Builders of clamping, lifting and ejecting fixtures need short pneumatic cylinders where an ordinary one is too long. We want two compact double-acting air cylinders with magnetic pistons, 3,000 of each a year. They run on filtered shop air at 1.5 to 10 bar, between -20 and 70 °C, and must withstand a 15 bar proof test.

Each bolts to a flat plate at either end, by short screws or by bolts right through with their heads sunk. The ports face one side. The user's switches slide into a slot 7 mm wide behind a 5.2 mm mouth and must sense the piston. The rod end needs a hold for a spanner. The machine guides the load where its direction matters. Wearing seals must be replaceable.

The cylinder itself stops the carried mass at both ends of the stroke. That mass acts at the rod end, with the cylinder horizontal. The pushing load below is moved at lower speed.

| Target or limit | Larger | Smaller |
|---|---|---|
| Bore x stroke, mm | 80 x 75 | 63 x 25 |
| Moving push at 6.3 bar | 2,217 N | 1,375 N |
| Mass stopped from 500 mm/s | 3.4 kg | 2.2 kg |
| Length retracted, with rod, at most | 150 mm | 100 mm |
| Width x height over the ports, at most | 110 x 125 mm | 95 x 105 mm |
| Cylinder mass, at most | 2.8 kg | 1.4 kg |
| Air ports | G3/8 | G1/4 |
| Mounting holes, square pattern | 77 mm | 62 mm |
| Mounting screws / through bolts | M12 / M10 | M10 / M8 |
| Stud that enters the rod | M16 | M12 |

The designer's answer:

**What the air and the moving mass do**

The 80 mm piston has 5,027 mm² of area. It pushes 3,167 N at 6.3 bar and 5,027 N at 10 bar. The 63 mm piston gives 1,964 and 3,117 N. The moving loads asked for are 70% of the 6.3 bar push, which leaves the rest for friction and exhaust back pressure.

The end of the stroke is the harder case. The long cylinder's payload and about 0.8 kg of its own moving parts carry ½ × 4.2 × 0.5² = 0.53 J, while the air may still be pushing at 10 bar. I size the long cylinder first and carry the same layout over to the short one.

**Finding the length**

The long bore must hold 75 mm of stroke, a 19 mm piston with its magnet, and two 3 mm bumpers, so 100 mm. With tie rods and end caps, each cap must hold a G3/8 port. That is 16.7 mm of thread and 2.5 mm of wall on each side, or nearly 22 mm. Two caps and 12 mm of rod bring the total to about 155 mm, over the limit.

I therefore put the ports in the side of the barrel and let thin covers sit inside its ends. The covers take 11.5 mm at the rear and 12.5 mm at the front. The body is 124 mm long, and the cylinder 136 mm with its rod in. The short one comes to 74 and 87 mm.

One aluminium extrusion in 6063-T6 then serves as barrel, frame, port block and switch rail. Milling such a section from solid would mean cutting every undercut slot along its length, and 3,000 a year pays for a die. Sawing, boring, tapping and honing finish it, then 30 µm of hard anodising and a polished bore.

The mounting pattern sets the square. An M10 socket head needs a counterbore, here 17.5 mm, and 77 + 17.5 = 94.5 mm. A 98 mm square leaves 1.75 mm outside it. The short body is 82 mm square. The corner holes are drilled 10.4 mm and tapped M12 from both ends, so an M10 bolt still passes through. On the short body 8.5 mm holes do the same for M10 and M8.

**Holding the covers**

The corners belong to the mounting bolts, so there is little room for cover screws. Each cover stops on a ledge, 1 mm wide at the rear and 0.5 mm at the front, and is held by a DIN 472 circlip, which also lets either end be opened. Swaging the rear cover in would save a groove but close that end for good.

At proof pressure the long rear cover carries 1.5 MPa × 5,281 mm² = 7.9 kN. Landing is worse. I estimate that the bumper gives 0.35 mm under 5,027 N, or 14.4 kN/mm. Full speed with 10 bar still pushing then drives it in 0.79 mm and puts 11.4 kN on the front cover. The groove shoulder has about 426 mm² under the ring, so it sees 27 MPa in bearing, which 6063-T6 carries easily. The lip outside the groove, 3 mm at the rear and 4 mm at the front, is shorter than the 5.3 mm that DIN 472 lists, and that sum doesn't cover it.

The cost is a thin wall. Behind the 85.5 mm groove only 1.3 mm remains under the switch grooves. The cover's O-ring lies inboard of it, so that strip does not hold air. It does carry the circlip's pull, 27 × 1.75 / 1.3 = 36 MPa, and because the pull is off-centre, bending may add several times that. I still have to work out strip and lip before release, for repeated landings and the harder blow of cold rubber. If they fail, the switch grooves must be shallower or the lips longer. Along the bore the least wall is 4 mm. Behind the cover seats it is 3 mm, with a membrane stress of 1.5 × 41 / 3 = 20.5 MPa at proof. The slots add some bending to that.

**Fitting a long enough bush in a thin cover**

The rod wants a long bearing, but bush seat, throat, seal and wiper need 21.5 mm and the front cover has 12 mm outside its ledge. I let a hub carry the bush 9.5 mm into the bore and give the piston a cup that swallows it. With a flat-fronted piston the cylinder would grow by 8.3 mm.

The bush is a 15 mm PTFE-lined bronze one. A split acetal ring at the rear of the piston is the second support. At full stroke the payload's 33.4 N hangs 116 mm ahead of the ring, and the bush's front edge is 22.4 mm ahead of it, so the bush carries about 175 N. If loose fits keep the ring off the bore, the bush takes the moment alone: 6 × 33.4 × 101.5 / (30 × 15²) = 3.0 MPa, or about 3.3 MPa with the weight of the moving parts. At 0.5 m/s that is 1.65 MPa·m/s, close to the 1.8 or so that such a dry lining takes in steady running, so there is little room for a heavier side load.

The rod is C45, hard chromed, 30 mm (25 mm on the short cylinder). With 27 mm spanner flats, 5.5 mm of steel stands beside the M16 thread. The thick rod takes 14% off the long cylinder's pull and 16% off the short one's.

**Joining piston, magnet and rod**

The rod's shoulder presses on the floor of the cup, the cup on the piston, and a riveted head closes the stack from behind. A thin M16 nut would need about 6 mm more length and a lock. The head is 20 mm across and 2 mm high on a 16 mm spigot. The pull at proof pressure is 6.5 kN, and the head shears over π × 16 × 2 = 100 mm², so 65 MPa. Each full-speed forward landing at 10 bar pulls nearly as hard, (11.4 − 5.0) × 4.0 / 4.2 = 6.1 kN, so the head's fatigue strength remains to be calculated. If it is too low, the head and its recess must be deeper. In the other direction the push at proof, 7.5 kN, bears on 392 mm² at 19 MPa.

The cup belongs to a separate spacer, which also traps a ferrite ring magnet. Piston, spacer and covers are 6061-T6, turned from bar, since all are round and the volume does not call for forging tools.

**Stopping softly and starting again**

Adjustable air cushions would need spears, seals and screws in covers that have no length for them. I use 3 mm moulded rings of 90 Shore A NBR, one on the front cover and one behind the piston, with 1.8 mm of travel before metal meets metal.

A piston resting flat on rubber would show the air only part of its face. Air ways across the bumpers and relieved piston ends let the pressure in.

Each port is a blind pocket with a small hole into the bore. The hole must open between the cover's O-ring and the piston seal's last position. I set it close to the cover, beside the relieved end of the piston, which puts three of the four holes off their port's centre. A choked hole passes chamber air at about 160 m/s, so 500 mm/s needs 80 × √(0.5 / 160) = 4.5 mm. I drill 5 mm. The short cylinder needs 3.5 mm and gets 4 mm.

Switch slots of the given size run on both sides of the port rib, with 7.3 mm between magnet and slot floor on the long cylinder. The other three sides have pairs of wider switch grooves.

**Assembly and service**

The rear cover and its circlip go in first. The stack is riveted on the rod, then gets its seal, guide ring and bumper, and enters the greased bore from the front. The front cover follows with bush, seal, O-ring and bumper, then its circlip. The mouths, the inner edges of the circlip grooves and the front of the bore are bevelled for the seals. The piston seal also crosses the front air hole on its way in, so that edge must be free of burrs. Plugs close the ports for shipping. For new seals the front circlip comes out and the piston is drawn. The riveted joint is not undone, so the static O-ring between rod and piston stays in it, and a worn rod means a new rod and piston together.

**Check against the brief**

| Target | Verdict |
|---|---|
| Bore and stroke | Met: 80 x 75 and 63 x 25 |
| Moving push | 70% of theory; friction and back pressure to be tested |
| Mass stopped from 500 mm/s | Circlip strip, lip and rivet head to be calculated for repeated landings, then tested, above all with cold rubber; estimated 0.79 of 1.8 mm used on the long cylinder |
| 500 mm/s | Air holes large enough by calculation; to be tested with the user's valve |
| Length | Met: 136 and 87 mm |
| Width x height, with shipping plugs | Met: 98 x 111.1 and 82 x 91.1 mm |
| Mass | Met by estimate: 2.4 and 1.15 kg |
| 1.5 to 10 bar, 15 bar proof | Stresses low where summed; circlip strip and lip not shown, to be calculated first; starting at 1.5 bar and proof to be tested |
| -20 to 70 °C | Materials suit; seals to be tested cold; open: moist air would freeze, so the buyer must be asked for air dried to a pressure dew point below -20 °C |
| Ports, mounting, rod thread, spanner hold | Met |
| Switch slot | Fits; sensing through the wall to be tested |
| Replaceable seals | Met, from the front; the rear cover's own O-ring from the rear |

The weak spots are the 1.3 mm wall behind the circlip groove, the small side load and the fixed cushioning. The rod turns freely, and only O-ring friction keeps the covers from turning. The smaller cylinder's 62 mm pattern is larger than ISO 15524's, so it takes only brackets drilled to suit.

design.py (build123d, millimetres) builds the pieces and their assembly, and ends with product, the parts list, where each made piece names the folder of its shop programs. Its other words: bodies: what moves as one, the first standing still; show: about six seconds of the product at work; stands: false if it is held, hung or bolted down; mounted: what a wall, door or bench holds; yearly: how many are made in a year; spec: the ratings, loads, sizes and flows of such a product; tolerances: datums, sizes and fits that matter, by piece.

FILE: design.py
"""Two compact double-acting air cylinders with magnetic pistons: 80 x 75 (long) and 63 x 25 (short)."""

import math
from dataclasses import dataclass

from build123d import *


# ---- Sizes common to both cylinders. A body's z runs from its rear face to its front face; its rib lies toward -y.
DEAD_LENGTH = 49  # body length less stroke
REAR_STEP = 11.5  # rear face to the start of the bore
FRONT_STEP = 12.5  # front face to the end of the bore
SEAT_LEDGE = 1  # the covers stop on this ledge at each end of the bore
BORE_LEAD = (0.5, 2)  # lead-in that opens wider than the seated piston seal: radial, axial
SEAT_LEAD = (0.6, 1.7)  # lead-in at each mouth that opens wider than a cover's seated O-ring: radial, axial
GROOVE_LEAD = (0.6, 1.2)  # the same behind each circlip groove
EDGE = 0.3  # broken edges
LEAD = 0.5  # lead-in chamfers
DIE_RADIUS = 0.4  # corners of the extrusion

# Switch grooves: a pair on each of three sides, and a radial T-groove on each side of the rib
PAIR_WIDTH, PAIR_MOUTH, PAIR_UNDERCUT, FIN_WIDTH = 29.6, 25.4, 1.8, 3.2
T_WIDTH, T_MOUTH, T_DEPTH = 7, 5.2, 6

# The rear cover is held by a circlip, like the front one
REAR_LIP = 3  # rear face to the circlip
REAR_COVER_SUNK = 0.8  # the cover's boss stays clear of the mounting face

FRONT_PORT = 20  # from the front face
AIR_HOLE_MARGINS = (1, 2.5)  # bore left between an air hole and the cover's ledge: rear, front

CLIP_THICKNESS, CLIP_GROOVE_WIDTH, CLIP_EYE = 2.5, 2.65, 3.5  # DIN 472
CLIP_EYE_WALL = 1  # steel inside an eye
CLIP_PLAY = 0.2  # of a cover under its circlip
COVER_PLAY = 0.08  # the least, on the diameter
COVER_LEAD = (0.15, 0.5)  # on a cover's inner edge; it clears the corner of the seat: radial, axial
CORD, GLAND_DEPTH, GLAND_WIDTH = 2, 1.55, 2.7  # cover O-rings: 22% squeeze, 75% fill
ROD_CORD, ROD_GLAND_DEPTH, ROD_GLAND_WIDTH = 1.5, 1.2, 2.1  # between rod and piston: 20% squeeze, 70% fill
GLAND_Z = 1.3  # from a cover's inner face
BOSS_FILLET, BOSS_CHAMFER = 1.2, 0.6

# The bush reaches into the piston, and the wear ring lies at the piston's rear. At full stroke the ring meets the bore
# at under 2 mrad of tilt, before the rod can cock in the bush at 2.8 mrad, so that the two share a side load.
# With the loosest fits the bush alone bears the payload's moment, at 3.3 MPa.
BUSH_LENGTH, BUSH_PRESS = 15, 0.06  # ISO 3547 wrapped bush
BUSH_SEAT = BUSH_LENGTH + 0.3  # the longest bush goes in flush without bottoming
HUB_WALL = 3.5  # of the front cover's hub round the bush
HUB_NECK = 0.7  # a bumper snaps into a neck of this depth, on that hub and on one behind the piston
HUB_GAP = 0.5  # round a hub in the recess that it enters
WIPER_GAP, WIPER_LAND = 0.75, 1.2  # mouth of the boss round the rod: radial, axial
ROD_SEAL_DEPTH, ROD_SEAL_WIDTH = 3.5, 4  # groove of the seal and wiper
ROD_SEAL_SQUEEZE = 0.4
THROAT_GAP, THROAT_LAND = 0.25, 1  # between bush and seal: radial, axial

# At 10 bar a bumper carries under 2.8 MPa and gives about 0.35 mm; the payload at full speed drives it in under 0.8 mm
BUMPER_THICKNESS, BUMPER_SHORE = 3, 90  # NBR, Shore A
BUMPER_TRAVEL = 1.8  # at either end of the stroke, before metal would meet metal
BUMPER_STRETCH = 0.6  # on the diameter of its neck
BUMPER_GAPS, BUMPER_GAP_WIDTH, BUMPER_GAP_DEPTH = 3, 3, 1.2  # air ways across each face, so that it fits either way up

# Piston, from the face that carries the rear bumper
PISTON_LENGTH, PISTON_PLAY = 13.4, 0.8
REAR_HUB_HEIGHT = BUMPER_THICKNESS + 1
GALLERY_GAP, GALLERY_LENGTH = 2, 1.5  # both ends are relieved, so that air passes at the end of the stroke
WEAR_Z, WEAR_WIDTH, WEAR_WALL = 2.5, 5, 1.5  # the ring's wall is sold +0/-0.04
WEAR_PLAY, WEAR_SIDE_PLAY, WEAR_SPLIT = 0.06, 0.2, 3
SEAL_Z, SEAL_WIDTH, SEAL_DEPTH = 8.9, 3, 5  # groove of a PZ compact piston seal
SEAL_SQUEEZE, SEAL_SIDE_PLAY = 0.45, 0.3
MAGNET_WALL, MAGNET_THICKNESS, MAGNET_PLAY = 5, 3.5, 0.2
SPACER_FLANGE = 1.9
CUP_WALL, CUP_FLOOR = 3.5, 2  # the spacer's middle is a cup, clamped under the rod's shoulder
CUP_GAP = 0.2  # the spacer touches the piston only with the cup's floor
SPIGOT_D, SPIGOT_PLAY = 16, 0.03
RIVET_D, RIVET_HEIGHT = 20, 2
RIVET_RECESS_D, RIVET_RECESS_DEPTH = 24, 2.2
RIVET_HOLLOW_D, RIVET_HOLLOW_DEPTH = 8, 4  # the end is drilled so that it spreads

ROD_PLAY = 0.08  # f8 once it has its 20 microns of chrome
FLAT_LENGTH, FLAT_RAMP = 6, 30  # the flats run out at this angle, which lifts the rod seal's lip as the cover goes on

PLUG_FLANGE, PLUG_WALL = 2.6, 1.1
PLUG_STEP, PLUG_FILLET = 0.25, 0.4  # step in the hollow; corners of flange, tip and floor
PLUG_RIBS, PLUG_RIB_WIDTH, PLUG_RIB_LAND = 8, 1.2, 2.8  # soft ribs that the port's thread bites into
PLUG_CLEAR = 0.4  # on the diameter of the shank, under the crests of the port's thread
DRAFT = 1  # degrees, on mouldings

# Fits, which hold after anodising
BORE_FIT, SEAT_FIT, BUSH_FIT, CLIP_FIT, SPIGOT_HOLE_FIT, RECESS_FIT = "H8", "H8", "H7", "H12", "H7", "H9"
COVER_FIT, GLAND_FIT, LAND_FIT, WEAR_FIT, SPIGOT_FIT = "h7", "h9", "h9", "h7", "h7"
STACK = 0.04  # plus or minus, on each face that sets the play under a circlip or beside the magnet
GROOVE_STACK = 0.05  # plus or minus, on each flank of a seal's or wear ring's groove
RUN_OUT, REAR_RUN_OUT = 0.03, 0.08  # of seats and grooves to their datum; the rear seat guides nothing

SPACER_THICKNESS = MAGNET_THICKNESS + MAGNET_PLAY + SPACER_FLANGE  # ahead of the piston
PISTON_Z = REAR_STEP + BUMPER_THICKNESS  # of the retracted piston
RIVET_SEAT_Z = RIVET_RECESS_DEPTH - REAR_HUB_HEIGHT  # in the piston
REAR_FLANGE = REAR_STEP - REAR_LIP - CLIP_THICKNESS - CLIP_PLAY
REAR_BOSS_TOP = REAR_STEP - REAR_COVER_SUNK
REAR_RECESS_DEPTH = REAR_HUB_HEIGHT - BUMPER_THICKNESS + BUMPER_TRAVEL


@dataclass(frozen=True)
class Thread:
    name: str
    d: float
    pitch: float
    drill: float


M10 = Thread("M10", 10, 1.5, 8.5)
M12 = Thread("M12", 12, 1.75, 10.4)  # the largest 6H core, so that an M10 bolt passes through the corner holes
M16 = Thread("M16", 16, 2, 14)
G1_4 = Thread("G1/4", 13.16, 1.337, 11.8)
G3_8 = Thread("G3/8", 16.66, 1.337, 15.25)


@dataclass(frozen=True)
class Size:
    name: str
    bore: float
    stroke: float
    # extrusion
    square: float
    corner: float
    rib_top: float
    rib_width: float
    relief_width: float
    relief_depth: float
    pair_floor: float
    t_floor: float
    t_angle: float
    # corner holes
    pattern: float
    counterbore_d: float
    counterbore_depth: float
    mount: Thread
    mount_reach: float
    # ports
    port: Thread
    port_depth: float
    port_thread_depth: float
    rear_port: float
    air_hole: float
    plug_d: float
    plug_mouth: float
    plug_length: float
    plug_grip: float  # on the diameter of the ribs, over the crests of the thread
    # circlip, DIN 472
    lip: float
    clip_groove: float
    clip_back: float
    clip_lug: float
    clip_gap: float
    # covers and rod
    rear_boss_d: float
    bumper_d: float
    boss_d: float
    boss_sunk: float
    bush_d: float
    rod: float
    rod_out: float
    rod_nose: tuple
    flats: float
    rod_thread: Thread
    rod_thread_depth: float
    payload_kg: float

    @property
    def length(self):
        return DEAD_LENGTH + self.stroke

    @property
    def rib_foot(self):
        """The rib's flank ends where the T-groove opens."""
        slant = math.radians(self.t_angle)
        return (self.square / 2 * math.sin(slant) - T_MOUTH / 2) / math.cos(slant)

    @property
    def seat(self):
        return self.bore + 2 * SEAT_LEDGE

    @property
    def bore_end(self):
        return self.length - FRONT_STEP

    @property
    def ends(self):
        """Rear and front: z of the end face, the way into the body, and the depths of the circlip and of the ledge."""
        return (0, 1, REAR_LIP, REAR_STEP), (self.length, -1, self.lip, FRONT_STEP)

    @property
    def ports(self):
        return self.rear_port, self.length - FRONT_PORT

    @property
    def air_holes(self):
        rear, front = (margin + self.air_hole / 2 for margin in AIR_HOLE_MARGINS)
        return REAR_STEP + rear, self.bore_end - front

    @property
    def cover_d(self):
        return self.seat - COVER_PLAY

    @property
    def gland_d(self):
        return self.seat - 2 * GLAND_DEPTH

    @property
    def flange(self):
        return FRONT_STEP - self.lip - CLIP_THICKNESS - CLIP_PLAY

    @property
    def boss_top(self):
        return FRONT_STEP - self.boss_sunk

    @property
    def rod_seal_z(self):
        return self.boss_top - WIPER_LAND - ROD_SEAL_WIDTH

    @property
    def hub_d(self):
        return self.bush_d + 2 * HUB_WALL

    @property
    def hub_height(self):
        return BUSH_SEAT + THROAT_LAND - self.rod_seal_z

    @property
    def neck_d(self):
        return self.hub_d - 2 * HUB_NECK

    @property
    def recess_d(self):
        return self.hub_d + 2 * HUB_GAP

    @property
    def cup_d(self):
        return self.recess_d + 2 * CUP_WALL

    @property
    def spacer_length(self):
        return CUP_FLOOR + BUMPER_TRAVEL + self.hub_height - BUMPER_THICKNESS

    @property
    def cup_sunk(self):
        """Depth of the piston's pocket for the spacer's cup."""
        return self.spacer_length - SPACER_THICKNESS

    @property
    def pocket_z(self):
        return PISTON_LENGTH - self.cup_sunk

    @property
    def shoulder_z(self):
        """Of the retracted rod."""
        return PISTON_Z + self.pocket_z + CUP_FLOOR

    @property
    def spigot_length(self):
        return self.pocket_z + CUP_FLOOR - RIVET_SEAT_Z

    @property
    def rod_length(self):
        return self.length + self.rod_out - self.shoulder_z

    @property
    def rod_drill_depth(self):
        return self.rod_thread_depth + 3 * self.rod_thread.pitch

    @property
    def gallery_d(self):
        return self.bore - 2 * GALLERY_GAP

    @property
    def magnet_bore(self):
        return self.gallery_d - 2 * MAGNET_WALL

    @property
    def wear_root(self):
        return self.bore - WEAR_PLAY - 2 * WEAR_WALL

    def push(self, bar):
        """Newtons on the whole piston."""
        return round(bar / 10 * math.pi / 4 * self.bore**2)


# The long body has the ISO 15524 mounting face. The short body's pattern and both rods are larger than that standard's,
# so the short cylinder takes brackets drilled to 62 and rod ends with an M12 stud.
LONG = Size(
    name="Long",
    bore=80, stroke=75,
    square=98, corner=5.5, rib_top=59.5, rib_width=32,
    relief_width=54, relief_depth=1, pair_floor=44, t_floor=45.3, t_angle=28,
    pattern=77, counterbore_d=17.5, counterbore_depth=12.5,
    mount=M12, mount_reach=30,
    port=G3_8, port_depth=15, port_thread_depth=11.5, air_hole=5,
    rear_port=18, plug_d=22.5, plug_mouth=15, plug_length=10,
    plug_grip=0.4, clip_groove=85.5,
    lip=4, clip_back=7, clip_lug=8.5, clip_gap=17,
    boss_d=57, boss_sunk=0.5,
    bush_d=34, rear_boss_d=60, bumper_d=70,
    rod=30, rod_out=12, rod_nose=(0.8, 1.2), flats=27, rod_thread=M16,
    rod_thread_depth=21,
    payload_kg=3.4,
)
SHORT = Size(
    name="Short",
    bore=63, stroke=25,
    square=82, corner=3.5, rib_top=47.5, rib_width=25.5,
    relief_width=47, relief_depth=0.8, pair_floor=35.7, t_floor=37, t_angle=25,
    pattern=62, counterbore_d=14, counterbore_depth=10.5,
    mount=M10, mount_reach=25,
    port=G1_4, port_depth=12.5, port_thread_depth=10, air_hole=4,
    rear_port=14.5, plug_d=17, plug_mouth=10, plug_length=8,
    plug_grip=0.3, clip_groove=68,
    lip=3, clip_back=6, clip_lug=7.6, clip_gap=14.5,
    boss_d=43, boss_sunk=1.5,
    bush_d=28, rear_boss_d=46, bumper_d=55,
    rod=25, rod_out=13, rod_nose=(0.8, 3), flats=22, rod_thread=M12,
    rod_thread_depth=18,
    payload_kg=2.2,
)

SHORT_AT, SHORT_TURN = (-53.5, -96), 12.5
LONG_FLATS_TURN, SHORT_FLATS_TURN = -35, 45


# ---- Sketches and edges that the features below use
def half_section(*points):
    """A closed outline of (radius, z) points, to revolve about z."""
    with BuildSketch(Plane.XZ) as section:
        with BuildLine():
            Polyline(*points, close=True)
        make_face()
    return section.sketch


def band(inner_d, outer_d, z, width):
    """The section of a plain ring or groove."""
    return half_section((inner_d / 2, z), (outer_d / 2, z), (outer_d / 2, z + width), (inner_d / 2, z + width))


def rims(part, *places):
    """The circular edges at the given (diameter, z) places."""
    circles = part.edges().filter_by(GeomType.CIRCLE)
    return [e for e in circles for d, z in places if abs(2 * e.radius - d) < 0.001 and abs(e.center().Z - z) < 0.001]


def envelope(s):
    """The square with its cut corners, and the rib."""
    half = s.square / 2
    with BuildSketch() as profile:
        Rectangle(s.square, s.square)
        chamfer(profile.vertices(), s.corner)
        Polygon((-s.rib_foot, -half), (-s.rib_width / 2, -s.rib_top), (s.rib_width / 2, -s.rib_top), (s.rib_foot, -half), align=None)
    return profile.sketch


def outline(s):
    """The outside of the extrusion."""
    half = s.square / 2
    with BuildSketch() as profile:
        add(envelope(s))
        # relief and pair of switch grooves on three sides
        floor, edge = half - s.relief_depth, s.relief_width / 2
        with PolarLocations(0, 3, angular_range=270):
            Polygon((half, -edge), (half, edge), (floor, edge - s.relief_depth), (floor, s.relief_depth - edge), align=None, mode=Mode.SUBTRACT)
            for side in (1, -1):
                with Locations((s.pair_floor, side * FIN_WIDTH / 2)):
                    outward = (Align.MIN, Align.MIN if side > 0 else Align.MAX)
                    Rectangle(PAIR_UNDERCUT, (PAIR_WIDTH - FIN_WIDTH) / 2, align=outward, mode=Mode.SUBTRACT)
                    Rectangle(half - s.pair_floor, (PAIR_MOUTH - FIN_WIDTH) / 2, align=outward, mode=Mode.SUBTRACT)
        # T-grooves beside the rib
        with PolarLocations(s.t_floor, 2, start_angle=-90 - s.t_angle, angular_range=4 * s.t_angle):
            Rectangle(T_DEPTH, T_WIDTH, align=(Align.MIN, Align.CENTER), mode=Mode.SUBTRACT)
            Rectangle(3 * T_DEPTH, T_MOUTH, align=(Align.MIN, Align.CENTER), mode=Mode.SUBTRACT)
        fillet(profile.vertices(), DIE_RADIUS)
    return profile.sketch


def cover_section(s, flange, boss_d, boss_top):
    """A cover's flange with its O-ring groove, and the boss inside the circlip."""
    r, root, (lead_r, lead_z) = s.cover_d / 2, s.gland_d / 2, COVER_LEAD
    return half_section((0, 0), (r - lead_r, 0), (r, lead_z), (r, GLAND_Z), (root, GLAND_Z), (root, GLAND_Z + GLAND_WIDTH), (r, GLAND_Z + GLAND_WIDTH),
                        (r, flange), (boss_d / 2, flange), (boss_d / 2, boss_top), (0, boss_top))


# ---- Pieces that come in two sizes
def body(s):
    """Barrel, frame, port block and switch rail in one extrusion."""
    r, seat = s.bore / 2, s.seat / 2
    with BuildPart() as part:
        extrude(envelope(s), s.length)
        chamfer(part.edges().filter_by(Plane.XY), EDGE)
        extrude(outline(s), s.length, mode=Mode.INTERSECT)
        # bore, with its lead-in at the front
        lead_r, lead_z = BORE_LEAD
        revolve(half_section((0, 0), (r, 0), (r, s.bore_end - lead_z), (r + lead_r, s.bore_end), (0, s.bore_end)), Axis.Z, mode=Mode.SUBTRACT)
        # at each end a cover's seat and circlip groove; the mouth and the groove's unloaded edge are bevelled, so that the O-ring passes uncut
        (mouth_r, mouth_z), (bevel_r, bevel_z) = SEAT_LEAD, GROOVE_LEAD
        for face, way, lip, step in s.ends:
            back = lip + CLIP_GROOVE_WIDTH
            steps = [(0, 0), (seat + mouth_r, 0), (seat, mouth_z), (seat, lip), (s.clip_groove / 2, lip), (s.clip_groove / 2, back),
                     (seat + bevel_r, back), (seat, back + bevel_z), (seat, step), (0, step)]
            revolve(half_section(*[(radius, face + way * depth) for radius, depth in steps]), Axis.Z, mode=Mode.SUBTRACT)
        # corner holes, counterbored and tapped from both ends
        for end in (Plane.XY.offset(s.length), Plane.YX):
            with Locations(end), GridLocations(s.pattern, s.pattern, 2, 2):
                Hole(s.mount.drill / 2, s.length)
                CounterBoreHole(s.mount.d / 2, s.counterbore_d / 2, s.counterbore_depth, s.mount_reach)
        chamfer(rims(part, (s.counterbore_d, 0), (s.counterbore_d, s.length)), EDGE)
        chamfer(rims(part, (s.mount.d, s.counterbore_depth), (s.mount.d, s.length - s.counterbore_depth)), EDGE)
        # ports: tapped pockets, each with a small hole into the bore close to its cover
        with Locations(Plane.XZ.offset(s.rib_top)):
            with Locations(*[(0, z) for z in s.ports]):
                Hole(s.port.drill / 2, s.port_depth)
                CounterSinkHole(s.port.d / 2, s.port.d / 2 + LEAD, s.port_thread_depth, 90)
            with Locations(*[(0, z) for z in s.air_holes]):
                Hole(s.air_hole / 2, s.rib_top - s.bore / 4)
    return part.part


def front_cover(s):
    """Flange, boss and hub; z = 0 is the face that stops on the body's ledge."""
    hub = -s.hub_height
    with BuildPart() as part:
        revolve(cover_section(s, s.flange, s.boss_d, s.boss_top), Axis.Z)
        revolve(band(0, s.hub_d, hub, s.hub_height), Axis.Z)
        fillet(rims(part, (s.boss_d, s.flange)), BOSS_FILLET)
        chamfer(rims(part, (s.boss_d, s.boss_top)), BOSS_CHAMFER)
        # the rod's way: bush seat, throat, seal groove, mouth
        revolve(band(0, s.rod + 2 * THROAT_GAP, hub, s.boss_top - hub), Axis.Z, mode=Mode.SUBTRACT)
        revolve(band(0, s.bush_d, hub, BUSH_SEAT), Axis.Z, mode=Mode.SUBTRACT)
        revolve(band(0, s.rod + 2 * ROD_SEAL_DEPTH, s.rod_seal_z, ROD_SEAL_WIDTH), Axis.Z, mode=Mode.SUBTRACT)
        revolve(band(0, s.rod + 2 * WIPER_GAP, s.boss_top - WIPER_LAND, WIPER_LAND), Axis.Z, mode=Mode.SUBTRACT)
        # neck for the bumper
        revolve(band(s.neck_d, s.hub_d, -BUMPER_THICKNESS, BUMPER_THICKNESS), Axis.Z, mode=Mode.SUBTRACT)
        chamfer(rims(part, (s.hub_d, hub), (s.bush_d, hub)), LEAD)
        chamfer(rims(part, (s.cover_d, s.flange)), EDGE)
    return part.part


def rear_cover(s):
    """Flange and stiffening boss, recessed for the piston's hub; z = 0 is the face that stops on the body's ledge"""
    with BuildPart() as part:
        revolve(cover_section(s, REAR_FLANGE, s.rear_boss_d, REAR_BOSS_TOP), Axis.Z)
        fillet(rims(part, (s.rear_boss_d, REAR_FLANGE)), BOSS_FILLET)
        chamfer(rims(part, (s.rear_boss_d, REAR_BOSS_TOP)), BOSS_CHAMFER)
        revolve(band(0, s.recess_d, 0, REAR_RECESS_DEPTH), Axis.Z, mode=Mode.SUBTRACT)
        chamfer(rims(part, (s.cover_d, REAR_FLANGE), (s.recess_d, 0)), EDGE)
    return part.part


def piston(s):
    """Carries the rear bumper, the wear ring and the seal; z = 0 is the face under the bumper"""
    land, hub, pocket, gland = s.bore - PISTON_PLAY, -REAR_HUB_HEIGHT, s.cup_d + 2 * CUP_GAP, SPIGOT_D + 2 * ROD_GLAND_DEPTH
    with BuildPart() as part:
        revolve(half_section((SPIGOT_D / 2, hub), (s.hub_d / 2, hub), (s.hub_d / 2, 0), (s.gallery_d / 2, 0), (s.gallery_d / 2, GALLERY_LENGTH),
                             (land / 2, GALLERY_LENGTH), (land / 2, PISTON_LENGTH), (SPIGOT_D / 2, PISTON_LENGTH)), Axis.Z)
        # grooves for the bumper, the wear ring and the seal
        revolve(band(s.neck_d, s.hub_d, -BUMPER_THICKNESS, BUMPER_THICKNESS), Axis.Z, mode=Mode.SUBTRACT)
        revolve(band(s.wear_root, s.bore, WEAR_Z, WEAR_WIDTH + WEAR_SIDE_PLAY), Axis.Z, mode=Mode.SUBTRACT)
        revolve(band(s.bore - 2 * SEAL_DEPTH, s.bore, SEAL_Z, SEAL_WIDTH), Axis.Z, mode=Mode.SUBTRACT)
        # recesses for the rivet, the spacer's cup and the O-ring
        revolve(band(0, RIVET_RECESS_D, hub, RIVET_RECESS_DEPTH), Axis.Z, mode=Mode.SUBTRACT)
        revolve(band(0, pocket, s.pocket_z, s.cup_sunk), Axis.Z, mode=Mode.SUBTRACT)
        revolve(band(0, gland, s.pocket_z - ROD_GLAND_WIDTH, ROD_GLAND_WIDTH), Axis.Z, mode=Mode.SUBTRACT)
        chamfer(rims(part, (RIVET_RECESS_D, hub), (pocket, PISTON_LENGTH)), LEAD)
        chamfer(rims(part, (s.hub_d, hub), (s.gallery_d, 0), (land, GALLERY_LENGTH), (land, PISTON_LENGTH), (gland, s.pocket_z)), EDGE)
    return part.part


def magnet_spacer(s):
    """Centres the magnet and traps it against the piston, and takes the front cover's hub in its cup; z = 0 lies in the piston's pocket"""
    top, step, seat = s.spacer_length, s.cup_sunk + CUP_GAP, s.magnet_bore - EDGE
    under = top - SPACER_FLANGE
    with BuildPart() as part:
        revolve(half_section((SPIGOT_D / 2, 0), (s.cup_d / 2, 0), (s.cup_d / 2, step), (seat / 2, step), (seat / 2, under), (s.gallery_d / 2, under),
                             (s.gallery_d / 2, top), (SPIGOT_D / 2, top)), Axis.Z)
        revolve(band(0, s.recess_d, CUP_FLOOR, top - CUP_FLOOR), Axis.Z, mode=Mode.SUBTRACT)
        chamfer(rims(part, (s.cup_d, 0), (seat, step), (SPIGOT_D, CUP_FLOOR)), LEAD)
        chamfer(rims(part, (s.gallery_d, top), (s.recess_d, top)), EDGE)
    return part.part


def bumper(s):
    """Takes the piston's blow; z = 0 lies on the piece that carries it"""
    with BuildPart() as part:
        revolve(band(s.neck_d - BUMPER_STRETCH, s.bumper_d, 0, BUMPER_THICKNESS), Axis.Z)
        for z, start in ((BUMPER_THICKNESS, 0), (0, 180 / BUMPER_GAPS)):
            with Locations((0, 0, z)), PolarLocations(s.bumper_d / 2, BUMPER_GAPS, start):
                Box(s.bumper_d / 2, BUMPER_GAP_WIDTH, 2 * BUMPER_GAP_DEPTH, mode=Mode.SUBTRACT)
    return part.part


def rivet_tail():
    """How far the spigot stands out of the piston before it is riveted: the head's volume."""
    shank = SPIGOT_D - SPIGOT_PLAY
    return RIVET_HEIGHT * (RIVET_D**2 - RIVET_HOLLOW_D**2) / (shank**2 - RIVET_HOLLOW_D**2)


def drilled(d, z, depth):
    """The section of a blind hole on the axis, with its drill point; a negative depth goes down from z."""
    point = math.copysign(d / 2 / math.tan(math.radians(70)), depth)
    return half_section((0, z), (d / 2, z), (d / 2, z + depth), (0, z + depth + point))


def rod(s, riveted=True):
    """Female thread and spanner flats at the nose, a riveted spigot behind; z = 0 is the shoulder."""
    r, shank, top = (s.rod - ROD_PLAY) / 2, (SPIGOT_D - SPIGOT_PLAY) / 2, s.rod_length
    nose_r, nose_z = s.rod_nose
    tail = RIVET_HEIGHT if riveted else rivet_tail()
    end = -s.spigot_length - tail
    with BuildPart() as part:
        revolve(half_section((0, end), (shank, end), (shank, 0), (r, 0), (r, top - nose_z), (r - nose_r, top), (0, top)), Axis.Z)
        chamfer(rims(part, (2 * r, 0)), EDGE)
        if riveted:
            revolve(band(0, RIVET_D, end, RIVET_HEIGHT), Axis.Z)
        chamfer(rims(part, (RIVET_D if riveted else 2 * shank, end)), LEAD)
        revolve(drilled(RIVET_HOLLOW_D, end, RIVET_HOLLOW_DEPTH + tail - RIVET_HEIGHT), Axis.Z, mode=Mode.SUBTRACT)
        revolve(drilled(s.rod_thread.drill, top, -s.rod_drill_depth), Axis.Z, mode=Mode.SUBTRACT)
        with Locations((0, 0, top)):
            CounterSinkHole(s.rod_thread.d / 2, s.rod_thread.d / 2 + EDGE, s.rod_thread_depth, 90)
        # spanner flats, each with its run-out
        flat, foot = s.flats / 2, top - FLAT_LENGTH
        ramp = (s.rod / 2 - flat) / math.tan(math.radians(FLAT_RAMP))
        cut = extrude(half_section((flat, top), (flat, foot), (s.rod / 2, foot - ramp), (s.rod / 2, top)), s.rod / 2, both=True, mode=Mode.PRIVATE)
        with PolarLocations(0, 2):
            add(cut, mode=Mode.SUBTRACT)
    return part.part


def wear_ring(s):
    """Split, so that it springs over the piston and lets air by"""
    with BuildPart() as part:
        revolve(band(s.wear_root, s.wear_root + 2 * WEAR_WALL, 0, WEAR_WIDTH), Axis.Z)
        Box(s.bore, WEAR_SPLIT, WEAR_WIDTH, align=(Align.MIN, Align.CENTER, Align.MIN), mode=Mode.SUBTRACT)
    return part.part


def port_plug(s):
    """A flanged cup that keeps dirt out until the fitting goes in; z = 0 lies on the rib."""
    slope = math.tan(math.radians(DRAFT))
    flange, mouth, shank = s.plug_d / 2, s.plug_mouth / 2, (s.port.drill - PLUG_CLEAR) / 2
    tip, rib = shank - s.plug_length * slope, (s.port.drill + s.plug_grip) / 2
    step, floor = -s.plug_length / 3, PLUG_WALL - s.plug_length
    upper = shank - PLUG_WALL
    lower = upper + step * slope - PLUG_STEP
    bottom = lower + (floor - step) * slope
    with BuildPart() as part:
        revolve(half_section((0, -s.plug_length), (tip, -s.plug_length), (shank, 0), (flange, 0), (flange, PLUG_FLANGE), (0, PLUG_FLANGE)), Axis.Z)
        fillet(rims(part, (s.plug_d, PLUG_FLANGE), (2 * shank, 0), (2 * tip, -s.plug_length)), PLUG_FILLET)
        # ribs that run out toward the tip
        for z, reach in ((floor, tip - PLUG_STEP), (-PLUG_RIB_LAND, rib), (0, rib)):
            with BuildSketch(Plane.XY.offset(z)):
                Rectangle(reach, PLUG_RIB_WIDTH + 2 * z * slope, align=(Align.MIN, Align.CENTER))
        one_rib = loft(ruled=True, mode=Mode.PRIVATE)
        with PolarLocations(0, PLUG_RIBS):
            add(one_rib)
        # the hollow narrows in two steps
        revolve(half_section((0, PLUG_FLANGE), (mouth, PLUG_FLANGE), (mouth - slope, PLUG_WALL), (upper, -PLUG_STEP), (upper + step * slope, step),
                             (lower, step - 2 * PLUG_STEP), (bottom, floor), (0, floor)), Axis.Z, mode=Mode.SUBTRACT)
        fillet(rims(part, (2 * bottom, floor)), PLUG_FILLET)
    return part.part


def circlip(s):
    """DIN 472 internal circlip as it sits in its groove, eyes toward -y."""
    outer = s.clip_groove / 2
    narrow = s.clip_back / 2
    lug_r = outer - s.clip_lug
    eye_r = lug_r + CLIP_EYE_WALL + CLIP_EYE / 2
    tip = math.asin(s.clip_gap / 2 / eye_r)
    eye, heel, toe = (tip + k * s.clip_lug / eye_r for k in (0.6, 1.1, 2.1))

    def at(radius, angle, side):
        return side * radius * math.sin(angle), -radius * math.cos(angle)

    with BuildPart() as part:
        with BuildSketch() as ring:
            Circle(outer)
            with Locations((0, (narrow - s.clip_back) / 2)):
                Circle(outer - (s.clip_back + narrow) / 2, mode=Mode.SUBTRACT)
            for side in (1, -1):
                lug = [at(lug_r, tip, side), at(lug_r, heel, side), at(outer - narrow + LEAD, toe, side), at(outer - LEAD, toe, side),
                       at(outer - LEAD, heel, side), at(outer - LEAD, tip, side)]
                Polygon(*lug[::-side], align=None)
            Polygon((0, 0), at(s.clip_groove, tip, -1), at(s.clip_groove, tip, 1), align=None, mode=Mode.SUBTRACT)
            fillet([v for v in ring.vertices() if math.hypot(v.X, v.Y) < lug_r + 0.01], CLIP_EYE / 2)
            with Locations(at(eye_r, eye, 1), at(eye_r, eye, -1)):
                Circle(CLIP_EYE / 2, mode=Mode.SUBTRACT)
        extrude(amount=CLIP_THICKNESS)
    return part.part


def rod_bush(s):
    """ISO 3547 wrapped bush, bronze lined with PTFE"""
    with BuildPart() as part:
        revolve(band(s.rod, s.bush_d + BUSH_PRESS, 0, BUSH_LENGTH), Axis.Z)
        chamfer(rims(part, *[(d, z) for d in (s.rod, s.bush_d + BUSH_PRESS) for z in (0, BUSH_LENGTH)]), EDGE)
    return part.part


def rod_seal(s):
    """U-cup open toward the pressure, with a wiper lip in the mouth of the boss; drawn before it is squeezed"""
    r, back = s.rod / 2, s.rod / 2 + ROD_SEAL_DEPTH
    foot, heel = SEAL_SIDE_PLAY, ROD_SEAL_WIDTH
    lip, wiper = ROD_SEAL_DEPTH / 3, ROD_SEAL_WIDTH + WIPER_LAND - EDGE
    with BuildPart() as part:
        revolve(half_section((r, foot), (r + lip, foot), (r + ROD_SEAL_DEPTH / 2, heel / 2), (back - lip, foot), (back, foot),
                             (back + ROD_SEAL_SQUEEZE / 2, lip), (back, heel / 2), (back, heel), (r + WIPER_GAP, heel), (r + WIPER_GAP, wiper),
                             (r - ROD_PLAY, wiper), (r + THROAT_GAP, heel - lip), (r - ROD_SEAL_SQUEEZE, lip)), Axis.Z)
    return part.part


def piston_seal(s):
    """PZ compact seal: two sealing beads on a waisted back, tight both ways; drawn before it is squeezed"""
    root, crown = s.bore / 2 - SEAL_DEPTH - SEAL_SQUEEZE / 2, s.bore / 2 + SEAL_SQUEEZE / 2
    width = SEAL_WIDTH - SEAL_SIDE_PLAY
    with BuildPart() as part:
        with BuildSketch(Plane.XZ) as section:
            with Locations(((root + crown) / 2, 0)):
                RectangleRounded(crown - root, width, width / 4)
            with Locations((root + (crown - root) / 3, width / 2), (crown - (crown - root) / 3, -width / 2)):
                Ellipse(width / 4, width / 2, mode=Mode.SUBTRACT)
            with Locations((crown, 0)):
                Circle(width / 10, mode=Mode.SUBTRACT)
        revolve(section.sketch, Axis.Z)
    return part.part


def magnet(s):
    """Bonded ferrite ring, magnetised along the axis"""
    with BuildPart() as part:
        revolve(band(s.magnet_bore, s.gallery_d, 0, MAGNET_THICKNESS), Axis.Z)
    return part.part


def o_ring(bore, cord):
    """Drawn before it is squeezed"""
    with BuildPart() as part:
        Torus((bore + cord) / 2, cord / 2)
    return part.part


# ---- The piece that both cylinders share
def make_rod_o_ring():
    return o_ring(SPIGOT_D, ROD_CORD)


# ---- Pieces of the long cylinder
def make_long_body():
    return body(LONG)


def make_long_front_cover():
    return front_cover(LONG)


def make_long_rear_cover():
    return rear_cover(LONG)


def make_long_piston():
    return piston(LONG)


def make_long_magnet_spacer():
    return magnet_spacer(LONG)


def make_long_rod():
    return rod(LONG)


def make_long_bumper():
    return bumper(LONG)


def make_long_wear_ring():
    return wear_ring(LONG)


def make_long_port_plug():
    return port_plug(LONG)


def make_long_circlip():
    return circlip(LONG)


def make_long_rod_bush():
    return rod_bush(LONG)


def make_long_rod_seal():
    return rod_seal(LONG)


def make_long_piston_seal():
    return piston_seal(LONG)


def make_long_magnet():
    return magnet(LONG)


def make_long_cover_o_ring():
    return o_ring(LONG.seat - 2 * CORD, CORD)


# ---- Pieces of the short cylinder
def make_short_body():
    return body(SHORT)


def make_short_front_cover():
    return front_cover(SHORT)


def make_short_rear_cover():
    return rear_cover(SHORT)


def make_short_piston():
    return piston(SHORT)


def make_short_magnet_spacer():
    return magnet_spacer(SHORT)


def make_short_rod():
    return rod(SHORT)


def make_short_bumper():
    return bumper(SHORT)


def make_short_wear_ring():
    return wear_ring(SHORT)


def make_short_port_plug():
    return port_plug(SHORT)


def make_short_circlip():
    return circlip(SHORT)


def make_short_rod_bush():
    return rod_bush(SHORT)


def make_short_rod_seal():
    return rod_seal(SHORT)


def make_short_piston_seal():
    return piston_seal(SHORT)


def make_short_magnet():
    return magnet(SHORT)


def make_short_cover_o_ring():
    return o_ring(SHORT.seat - 2 * CORD, CORD)


# ---- Places
LONG_PLACE = Plane((0, 0, LONG.square / 2), x_dir=(0, -1, 0), z_dir=(1, 0, 0)).location
SHORT_PLACE = Pos(*SHORT_AT) * Rot(Z=SHORT_TURN)


def places(s, unit, flats_turn):
    """Where the pieces of one cylinder sit, with its rod retracted."""
    def at(z):
        return unit * Pos(Z=z)

    return {
        "rear cover": at(REAR_STEP) * Rot(Y=180),
        "front cover": at(s.bore_end),
        "cover O-rings": [at(REAR_STEP - GLAND_Z - GLAND_WIDTH / 2), at(s.bore_end + GLAND_Z + GLAND_WIDTH / 2)],
        "bumpers": [at(z) * Rot(Y=180) for z in (PISTON_Z, s.bore_end)],
        "bush": at(s.bore_end - s.hub_height),
        "rod seal": at(s.bore_end + s.rod_seal_z),
        "circlips": [at(REAR_LIP), at(s.length - s.lip - CLIP_THICKNESS)],
        "rod": at(s.shoulder_z) * Rot(Z=flats_turn),
        "piston": at(PISTON_Z),
        "piston seal": at(PISTON_Z + SEAL_Z + SEAL_WIDTH / 2),
        "wear ring": at(PISTON_Z + WEAR_Z + WEAR_SIDE_PLAY / 2),
        "rod O-ring": at(PISTON_Z + s.pocket_z - ROD_GLAND_WIDTH / 2),
        "magnet": at(PISTON_Z + PISTON_LENGTH),
        "magnet spacer": at(PISTON_Z + s.pocket_z),
        "plugs": [at(z) * Pos(Y=-s.rib_top) * Rot(X=90) for z in s.ports],
    }

if __name__ == "__main__":
    long, short = places(LONG, LONG_PLACE, LONG_FLATS_TURN), places(SHORT, SHORT_PLACE, SHORT_FLATS_TURN)
    rod_o_ring = make_rod_o_ring()
    long_bumper, short_bumper = make_long_bumper(), make_short_bumper()
    long_circlip, short_circlip = make_long_circlip(), make_short_circlip()
    long_o_ring, short_o_ring = make_long_cover_o_ring(), make_short_cover_o_ring()
    long_plug, short_plug = make_long_port_plug(), make_short_port_plug()
    assembly = Compound(children=[
        LONG_PLACE * make_long_body(),  # Long body-1
        long["rear cover"] * make_long_rear_cover(),  # Long rear cover-1
        long["front cover"] * make_long_front_cover(),  # Long front cover-1
        *[place * long_o_ring for place in long["cover O-rings"]],  # Long cover O-ring
        long["bush"] * make_long_rod_bush(),  # Long rod bush-1
        long["rod seal"] * make_long_rod_seal(),  # Long rod seal-1
        *[place * long_circlip for place in long["circlips"]],  # Long circlip
        long["rod"] * make_long_rod(),  # Long rod-1
        long["piston"] * make_long_piston(),  # Long piston-1
        long["piston seal"] * make_long_piston_seal(),  # Long piston seal-1
        long["wear ring"] * make_long_wear_ring(),  # Long wear ring-1
        long["magnet"] * make_long_magnet(),  # Long magnet-1
        long["magnet spacer"] * make_long_magnet_spacer(),  # Long magnet spacer-1
        *[place * long_bumper for place in long["bumpers"]],  # Long bumper
        *[place * long_plug for place in long["plugs"]],  # Long port plug
        SHORT_PLACE * make_short_body(),  # Short body-1
        short["rear cover"] * make_short_rear_cover(),  # Short rear cover-1
        short["front cover"] * make_short_front_cover(),  # Short front cover-1
        *[place * short_o_ring for place in short["cover O-rings"]],  # Short cover O-ring
        short["bush"] * make_short_rod_bush(),  # Short rod bush-1
        short["rod seal"] * make_short_rod_seal(),  # Short rod seal-1
        *[place * short_circlip for place in short["circlips"]],  # Short circlip
        short["rod"] * make_short_rod(),  # Short rod-1
        short["piston"] * make_short_piston(),  # Short piston-1
        short["piston seal"] * make_short_piston_seal(),  # Short piston seal-1
        short["wear ring"] * make_short_wear_ring(),  # Short wear ring-1
        short["magnet"] * make_short_magnet(),  # Short magnet-1
        short["magnet spacer"] * make_short_magnet_spacer(),  # Short magnet spacer-1
        *[place * short_bumper for place in short["bumpers"]],  # Short bumper
        *[place * short_plug for place in short["plugs"]],  # Short port plug
        *[place * rod_o_ring for place in (long["rod O-ring"], short["rod O-ring"])],  # Rod O-ring
    ])


# ---- The product
WORKING_BAR, MOST_BAR, PROOF_BAR = 6.3, 10, 15
SPEED = 500  # mm a second
HOLE_SPEED = 160_000  # mm a second of chamber air through a choked hole
LOAD_SHARE = 0.7  # of the theoretical force, for a moving load
PLUG_LIFT = 30
PORT_PROBE = 2


def tolerances(s):
    """What is held closer than ISO 2768-mK. The sizes of body and covers hold after anodising, the rod's before plating."""
    def fit(d, z, size, **more):
        return {"at": [d / 2, 0, z], "size": size, **more}

    def face(d, z, place=STACK):
        return {"at": [d / 2, 0, z], "place": place}

    def groove(root, side, z, width, size):
        """Its root, and its two flanks at the diameter side."""
        return [fit(root, z + width / 2, size, position=RUN_OUT, ra=0.8), face(side, z, GROOVE_STACK), face(side, z + width, GROOVE_STACK)]

    def cover(flange):
        lands = [fit(s.cover_d, z, COVER_FIT) for z in (GLAND_Z - EDGE, GLAND_Z + GLAND_WIDTH + EDGE)]
        return [*lands, face(s.bore, flange), *groove(s.gland_d, s.bore, GLAND_Z, GLAND_WIDTH, GLAND_FIT)]

    seats = [feature for (end, way, lip, step), run_out in zip(s.ends, (REAR_RUN_OUT, RUN_OUT)) for feature in (
        fit(s.seat, end + way * (step - GLAND_Z), SEAT_FIT, position=run_out, ra=0.8), face(s.seat - 2 * EDGE, end + way * step),
        fit(s.clip_groove, end + way * (lip + CLIP_THICKNESS / 2), CLIP_FIT), face((s.seat + s.clip_groove) / 2, end + way * lip))]
    land, rod_gland = s.bore - PISTON_PLAY, s.rod + 2 * ROD_SEAL_DEPTH
    drawings = {
        "body": ([[0, -s.pair_floor - 2, s.length], [s.bore / 2, 0, s.length / 2]], [fit(s.bore, s.length / 2, BORE_FIT, ra=0.2), *seats]),
        "front cover": ([[s.bumper_d / 2, 0, 0], [s.cover_d / 2, 0, GLAND_Z - EDGE]], [
            *cover(s.flange), fit(s.bush_d, 0, BUSH_FIT, position=RUN_OUT, ra=0.8),
            *groove(rod_gland, rod_gland - ROD_SEAL_DEPTH, s.rod_seal_z, ROD_SEAL_WIDTH, RECESS_FIT)]),
        "rear cover": ([[s.bumper_d / 2, 0, 0], [s.cover_d / 2, 0, GLAND_Z - EDGE]], cover(REAR_FLANGE)),
        "rod": ([[(s.rod + SPIGOT_D) / 4, 0, 0], [(s.rod - ROD_PLAY) / 2, 0, s.rod_length / 2]], [
            fit(s.rod - ROD_PLAY, s.rod_length / 2, "js7", ra=0.2), fit(SPIGOT_D - SPIGOT_PLAY, -s.spigot_length / 2, SPIGOT_FIT, position=RUN_OUT)]),
        "piston": ([[s.rod / 2, 0, s.pocket_z], [SPIGOT_D / 2, 0, GALLERY_LENGTH]], [
            fit(SPIGOT_D, GALLERY_LENGTH, SPIGOT_HOLE_FIT), fit(SPIGOT_D + 2 * ROD_GLAND_DEPTH, s.pocket_z - ROD_GLAND_WIDTH / 2, RECESS_FIT, ra=0.8),
            fit(land, SEAL_Z - EDGE, LAND_FIT, position=RUN_OUT), fit(s.cup_d + 2 * CUP_GAP, PISTON_LENGTH - s.cup_sunk / 2, RECESS_FIT), face(s.magnet_bore, PISTON_LENGTH),
            *groove(s.wear_root, land - WEAR_WALL, WEAR_Z, WEAR_WIDTH + WEAR_SIDE_PLAY, WEAR_FIT),
            *groove(s.bore - 2 * SEAL_DEPTH, land - SEAL_DEPTH, SEAL_Z, SEAL_WIDTH, GLAND_FIT)]),
        "magnet spacer": ([[s.rod / 2, 0, 0], [SPIGOT_D / 2, 0, CUP_FLOOR / 2]], [
            fit(SPIGOT_D, CUP_FLOOR / 2, SPIGOT_HOLE_FIT), fit(s.cup_d, s.cup_sunk / 2, LAND_FIT), fit(s.magnet_bore - EDGE, s.cup_sunk + MAGNET_THICKNESS / 2, LAND_FIT),
            face((s.cup_d + s.magnet_bore) / 2, s.cup_sunk + CUP_GAP), face(s.gallery_d - MAGNET_WALL, s.spacer_length - SPACER_FLANGE)]),
    }
    return {f"{s.name} {name}": {"general": "ISO 2768-mK", "datums": datums, "features": features} for name, (datums, features) in drawings.items()}


def describe(s, unit, number):
    """Pieces, joints, joins and order of one cylinder; number counts the cylinders from 1."""
    def copy(piece, k=1):
        return f"{s.name} {piece}-{k}"

    def point(x, y, z):
        return [round(v, 3) for v in (unit * Pos(x, y, z)).position]

    def way(x, y, z):
        return [round(v, 6) for v in (unit * Pos(x, y, z)).position - unit.position]

    def made(piece, material, finish, **more):
        return {"folder": f"{s.name} {piece}".lower().replace(" ", "_"), "material": material, "finish": finish, **more}

    def put(copies, side, travel):
        return {"put": copies, "from": side, "travel": travel}

    tag = s.name.lower()
    forward, back, outward = way(0, 0, 1), way(0, 0, -1), way(0, -1, 0)
    rear_bumper, front_bumper, rod_ring = copy("bumper", 1), copy("bumper", 2), f"Rod O-ring-{number}"
    plugs = {f"{tag} rear plug": copy("port plug", 1), f"{tag} front plug": copy("port plug", 2)}
    tip = point(0, 0, s.length + s.rod_out)
    # Rod seal, wear ring, plugs and magnet are named by their size, not by a maker's number; the groove follows the seal that is ordered
    pieces = {
        "body": made("body", "aluminium 6063-T6", "aluminium"),
        "rear cover": made("rear cover", "aluminium 6061-T6", "aluminium"),
        "front cover": made("front cover", "aluminium 6061-T6", "aluminium"),
        "rod": made("rod", "steel C45", "chrome", set=True),
        "piston": made("piston", "aluminium 6061-T6", "aluminium"),
        "magnet spacer": made("magnet spacer", "aluminium 6061-T6", "aluminium"),
        "bumper": made("bumper", "rubber NBR", "black rubber", shore_a=BUMPER_SHORE),
        "wear ring": {"bought": f"split piston guide ring {s.bore} x {s.bore - 2 * WEAR_WALL:g} x {WEAR_WIDTH}, POM", "material": "acetal (POM)", "finish": "white plastic", "flexible": True},
        "port plug": {"bought": f"flanged push-in shipping plug for a {s.port.name} port, LDPE", "material": "LDPE", "finish": "#3a44dc plastic"},
        "circlip": {"bought": f"circlip DIN 472 {s.seat} x {CLIP_THICKNESS}", "material": "spring steel", "finish": "#978979 paint", "flexible": True},
        "rod bush": {"bought": f"PTFE-lined bronze bush ISO 3547 {s.rod} x {s.bush_d} x {BUSH_LENGTH}", "material": "phosphor bronze", "finish": "bronze"},
        "rod seal": {"bought": f"pneumatic rod seal and wiper {s.rod} x {s.rod + 2 * ROD_SEAL_DEPTH:g} x {ROD_SEAL_WIDTH}, NBR 80", "material": "rubber NBR", "finish": "black rubber"},
        "piston seal": {"bought": f"pneumatic piston seal PZ {s.bore} x {s.bore - 2 * SEAL_DEPTH} x {SEAL_WIDTH}, NBR 80", "material": "rubber NBR", "finish": "black rubber"},
        "magnet": {"bought": f"bonded ferrite ring magnet {s.gallery_d} x {s.magnet_bore} x {MAGNET_THICKNESS}", "material": "ferrite", "finish": "dark grey plastic",
                   "grams": round(3.6e-3 * math.pi / 4 * (s.gallery_d**2 - s.magnet_bore**2) * MAGNET_THICKNESS)},
        "cover O-ring": {"bought": f"ORING {s.seat - 2 * CORD:g}x{CORD}", "material": "rubber NBR"},
    }
    return {
        "pieces": {f"{s.name} {name}": piece for name, piece in pieces.items()},
        "bodies": {f"{tag} rod": [copy("rod"), copy("piston"), copy("piston seal"), copy("wear ring"), copy("magnet"), copy("magnet spacer"), rear_bumper, rod_ring],
                   **{name: [plug] for name, plug in plugs.items()}},
        "joins": [
            [copy("rod"), copy("piston"), "stake"],  # the rivet also clamps the magnet spacer
            *[[copy("circlip", k), copy("body"), "snap"] for k in (1, 2)],
            [copy("wear ring"), copy("piston"), "snap"],
            [copy("rod bush"), copy("front cover"), "press"],
            [rear_bumper, copy("piston"), "snap"],
            [front_bumper, copy("front cover"), "snap"],
            # each cover is kept from turning only by the friction of its squeezed O-ring
            *[[copy("cover O-ring", k), copy(piece), "press"] for k, cover in enumerate(("rear cover", "front cover"), 1) for piece in (cover, "body")],
        ],
        "joints": [
            # the rod spins without end; one whole turn is listed
            {"name": f"{tag} rod", "type": "turn-slide", "on": "frame", "moves": f"{tag} rod", "at": tip, "axis": forward,
             "range": {"slide": [0, s.stroke], "turn": [-180, 180]}},
            # the shipping plugs are pulled out and thrown away before the fittings go in
            *[{"name": name, "type": "slide", "on": "frame", "moves": name, "at": point(0, -s.rib_top, z), "axis": outward, "range": [0, PLUG_LIFT], "loose": True}
              for name, z in zip(plugs, s.ports)],
        ],
        "stops": [
            {"joint": f"{tag} rod.slide", "at": 0, "between": [rear_bumper, copy("rear cover")]},
            {"joint": f"{tag} rod.slide", "at": s.stroke, "between": [copy("magnet spacer"), front_bumper]},
        ],
        # Supply: filtered air, 1.5 to 10 bar, from an outside 5/2 valve; the rear port extends the rod and the front port retracts it.
        # The rod's spin is free and undriven. There are no electric parts; the magnet trips switches that the user slides into the grooves.
        # Rated and peak are the theoretical push at 6.3 and 10 bar; the pull is less by the rod's area (14% long, 16% short)
        "drives": [{"joint": f"{tag} rod.slide", "by": [copy("body"), copy("piston")], "rated": s.push(WORKING_BAR), "peak": s.push(MOST_BAR), "speed": SPEED, "brake": False}],
        # The payload is the moving mass that the bumpers stop from full speed; run slower, the rod moves the load under "work"
        "tools": [{"on": copy("rod"), "at": tip, "payload_kg": s.payload_kg}],
        "mates": [[copy("body"), s.port.name], [copy("body"), f"holes {s.pattern}"], [copy("body"), s.mount.name], [copy("rod"), s.rod_thread.name]],
        "work": [{"drive": f"{tag} rod.slide", "by": "fluid", "out": f"{tag} rod.slide", "travel": s.stroke,
                  "newtons": round(LOAD_SHARE * s.push(WORKING_BAR)), "rated": s.push(WORKING_BAR)}],
        "loads": [{"in": copy("body"), "bar": PROOF_BAR}, {"on": copy("rod"), "newtons": s.push(MOST_BAR), "way": back, "at": tip}],
        # from each port through its air hole into its chamber, here with the piston at the far end
        "flows": [{"of": "air", "bar": MOST_BAR, "in": point(0, PORT_PROBE - s.rib_top, port), "out": point(0, 2 * PORT_PROBE - s.bore / 2, hole),
                   "open": {name: PLUG_LIFT, f"{tag} rod.slide": place}, "bore": round(s.bore * math.sqrt(SPEED / HOLE_SPEED), 1)}
                  for name, port, hole, place in zip(plugs, s.ports, s.air_holes, (s.stroke, 0))],
        "order": [
            put([copy("body")], [0, 0, 1], 20),
            {"group": f"{tag} rear cover", "steps": [
                {"put": [copy("rear cover")]},
                put([copy("cover O-ring", 1)], forward, 15),
            ]},
            put([f"@{tag} rear cover"], back, 20),
            put([copy("circlip", 1)], back, 20),
            {"group": f"{tag} piston", "steps": [
                {"put": [copy("rod")]},
                put([copy("magnet spacer")], back, 30),
                put([copy("magnet")], back, 30),
                put([rod_ring], back, 25),
                put([copy("piston")], back, 25),
                put([copy("piston seal")], back, 20),
                put([copy("wear ring")], back, 20),
                put([rear_bumper], back, 15),
            ]},
            put([f"@{tag} piston"], forward, s.length),  # greased; the wear ring centres it before its seal meets the bore's lead-in
            {"group": f"{tag} front cover", "steps": [
                {"put": [copy("front cover")]},
                put([copy("rod bush")], back, 25),
                put([copy("rod seal")], forward, 15),
                put([front_bumper], back, 20),
                put([copy("cover O-ring", 2)], back, 20),
            ]},
            put([f"@{tag} front cover"], forward, 40),
            put([copy("circlip", 2)], forward, 30),
            put(list(plugs.values()), outward, 20),
        ],
    }


long_unit, short_unit = describe(LONG, LONG_PLACE, 1), describe(SHORT, SHORT_PLACE, 2)

product = {
    "name": "Compact double-acting pneumatic air cylinders, 80 x 75 and 63 x 25",
    "yearly": 3000,
    "pieces": {
        **long_unit["pieces"], **short_unit["pieces"],
        "Rod O-ring": {"bought": f"ORING {SPIGOT_D}x{ROD_CORD}", "material": "rubber NBR"},
    },
    "bodies": {"frame": ["Long body-1", "Short body-1"], **long_unit["bodies"], **short_unit["bodies"]},
    **{key: long_unit[key] + short_unit[key] for key in ("joins", "joints", "stops", "drives", "tools", "order")},
    "tolerances": {**tolerances(LONG), **tolerances(SHORT)},
    "stands": False,  # in use each cylinder is bolted down by its corner holes
    "mounted": ["Long body-1", "Short body-1"],
    "show": [
        {"move": {"long rear plug": PLUG_LIFT, "long front plug": PLUG_LIFT, "short rear plug": PLUG_LIFT, "short front plug": PLUG_LIFT}, "seconds": 0.8},
        {"move": {"long rod.turn": 90, "short rod.turn": 90}, "seconds": 0.6},  # by hand, to line up the flats
        {"move": {"long rod.slide": LONG.stroke}, "seconds": 1},
        {"move": {"short rod.slide": SHORT.stroke}, "seconds": 0.6},
        {"move": {"long rod.slide": 0}, "seconds": 1},
        {"move": {"short rod.slide": 0}, "seconds": 0.6},
        {"move": {"long rod.slide": LONG.stroke, "short rod.slide": SHORT.stroke}, "seconds": 0.8},
        {"move": {"long rod.slide": 0, "short rod.slide": 0}, "seconds": 0.8},
    ],
    "spec": {
        "grams": 3550,
        "celsius": [-20, 70],
        **{key: long_unit[key] + short_unit[key] for key in ("mates", "work", "loads", "flows")},
    },
}
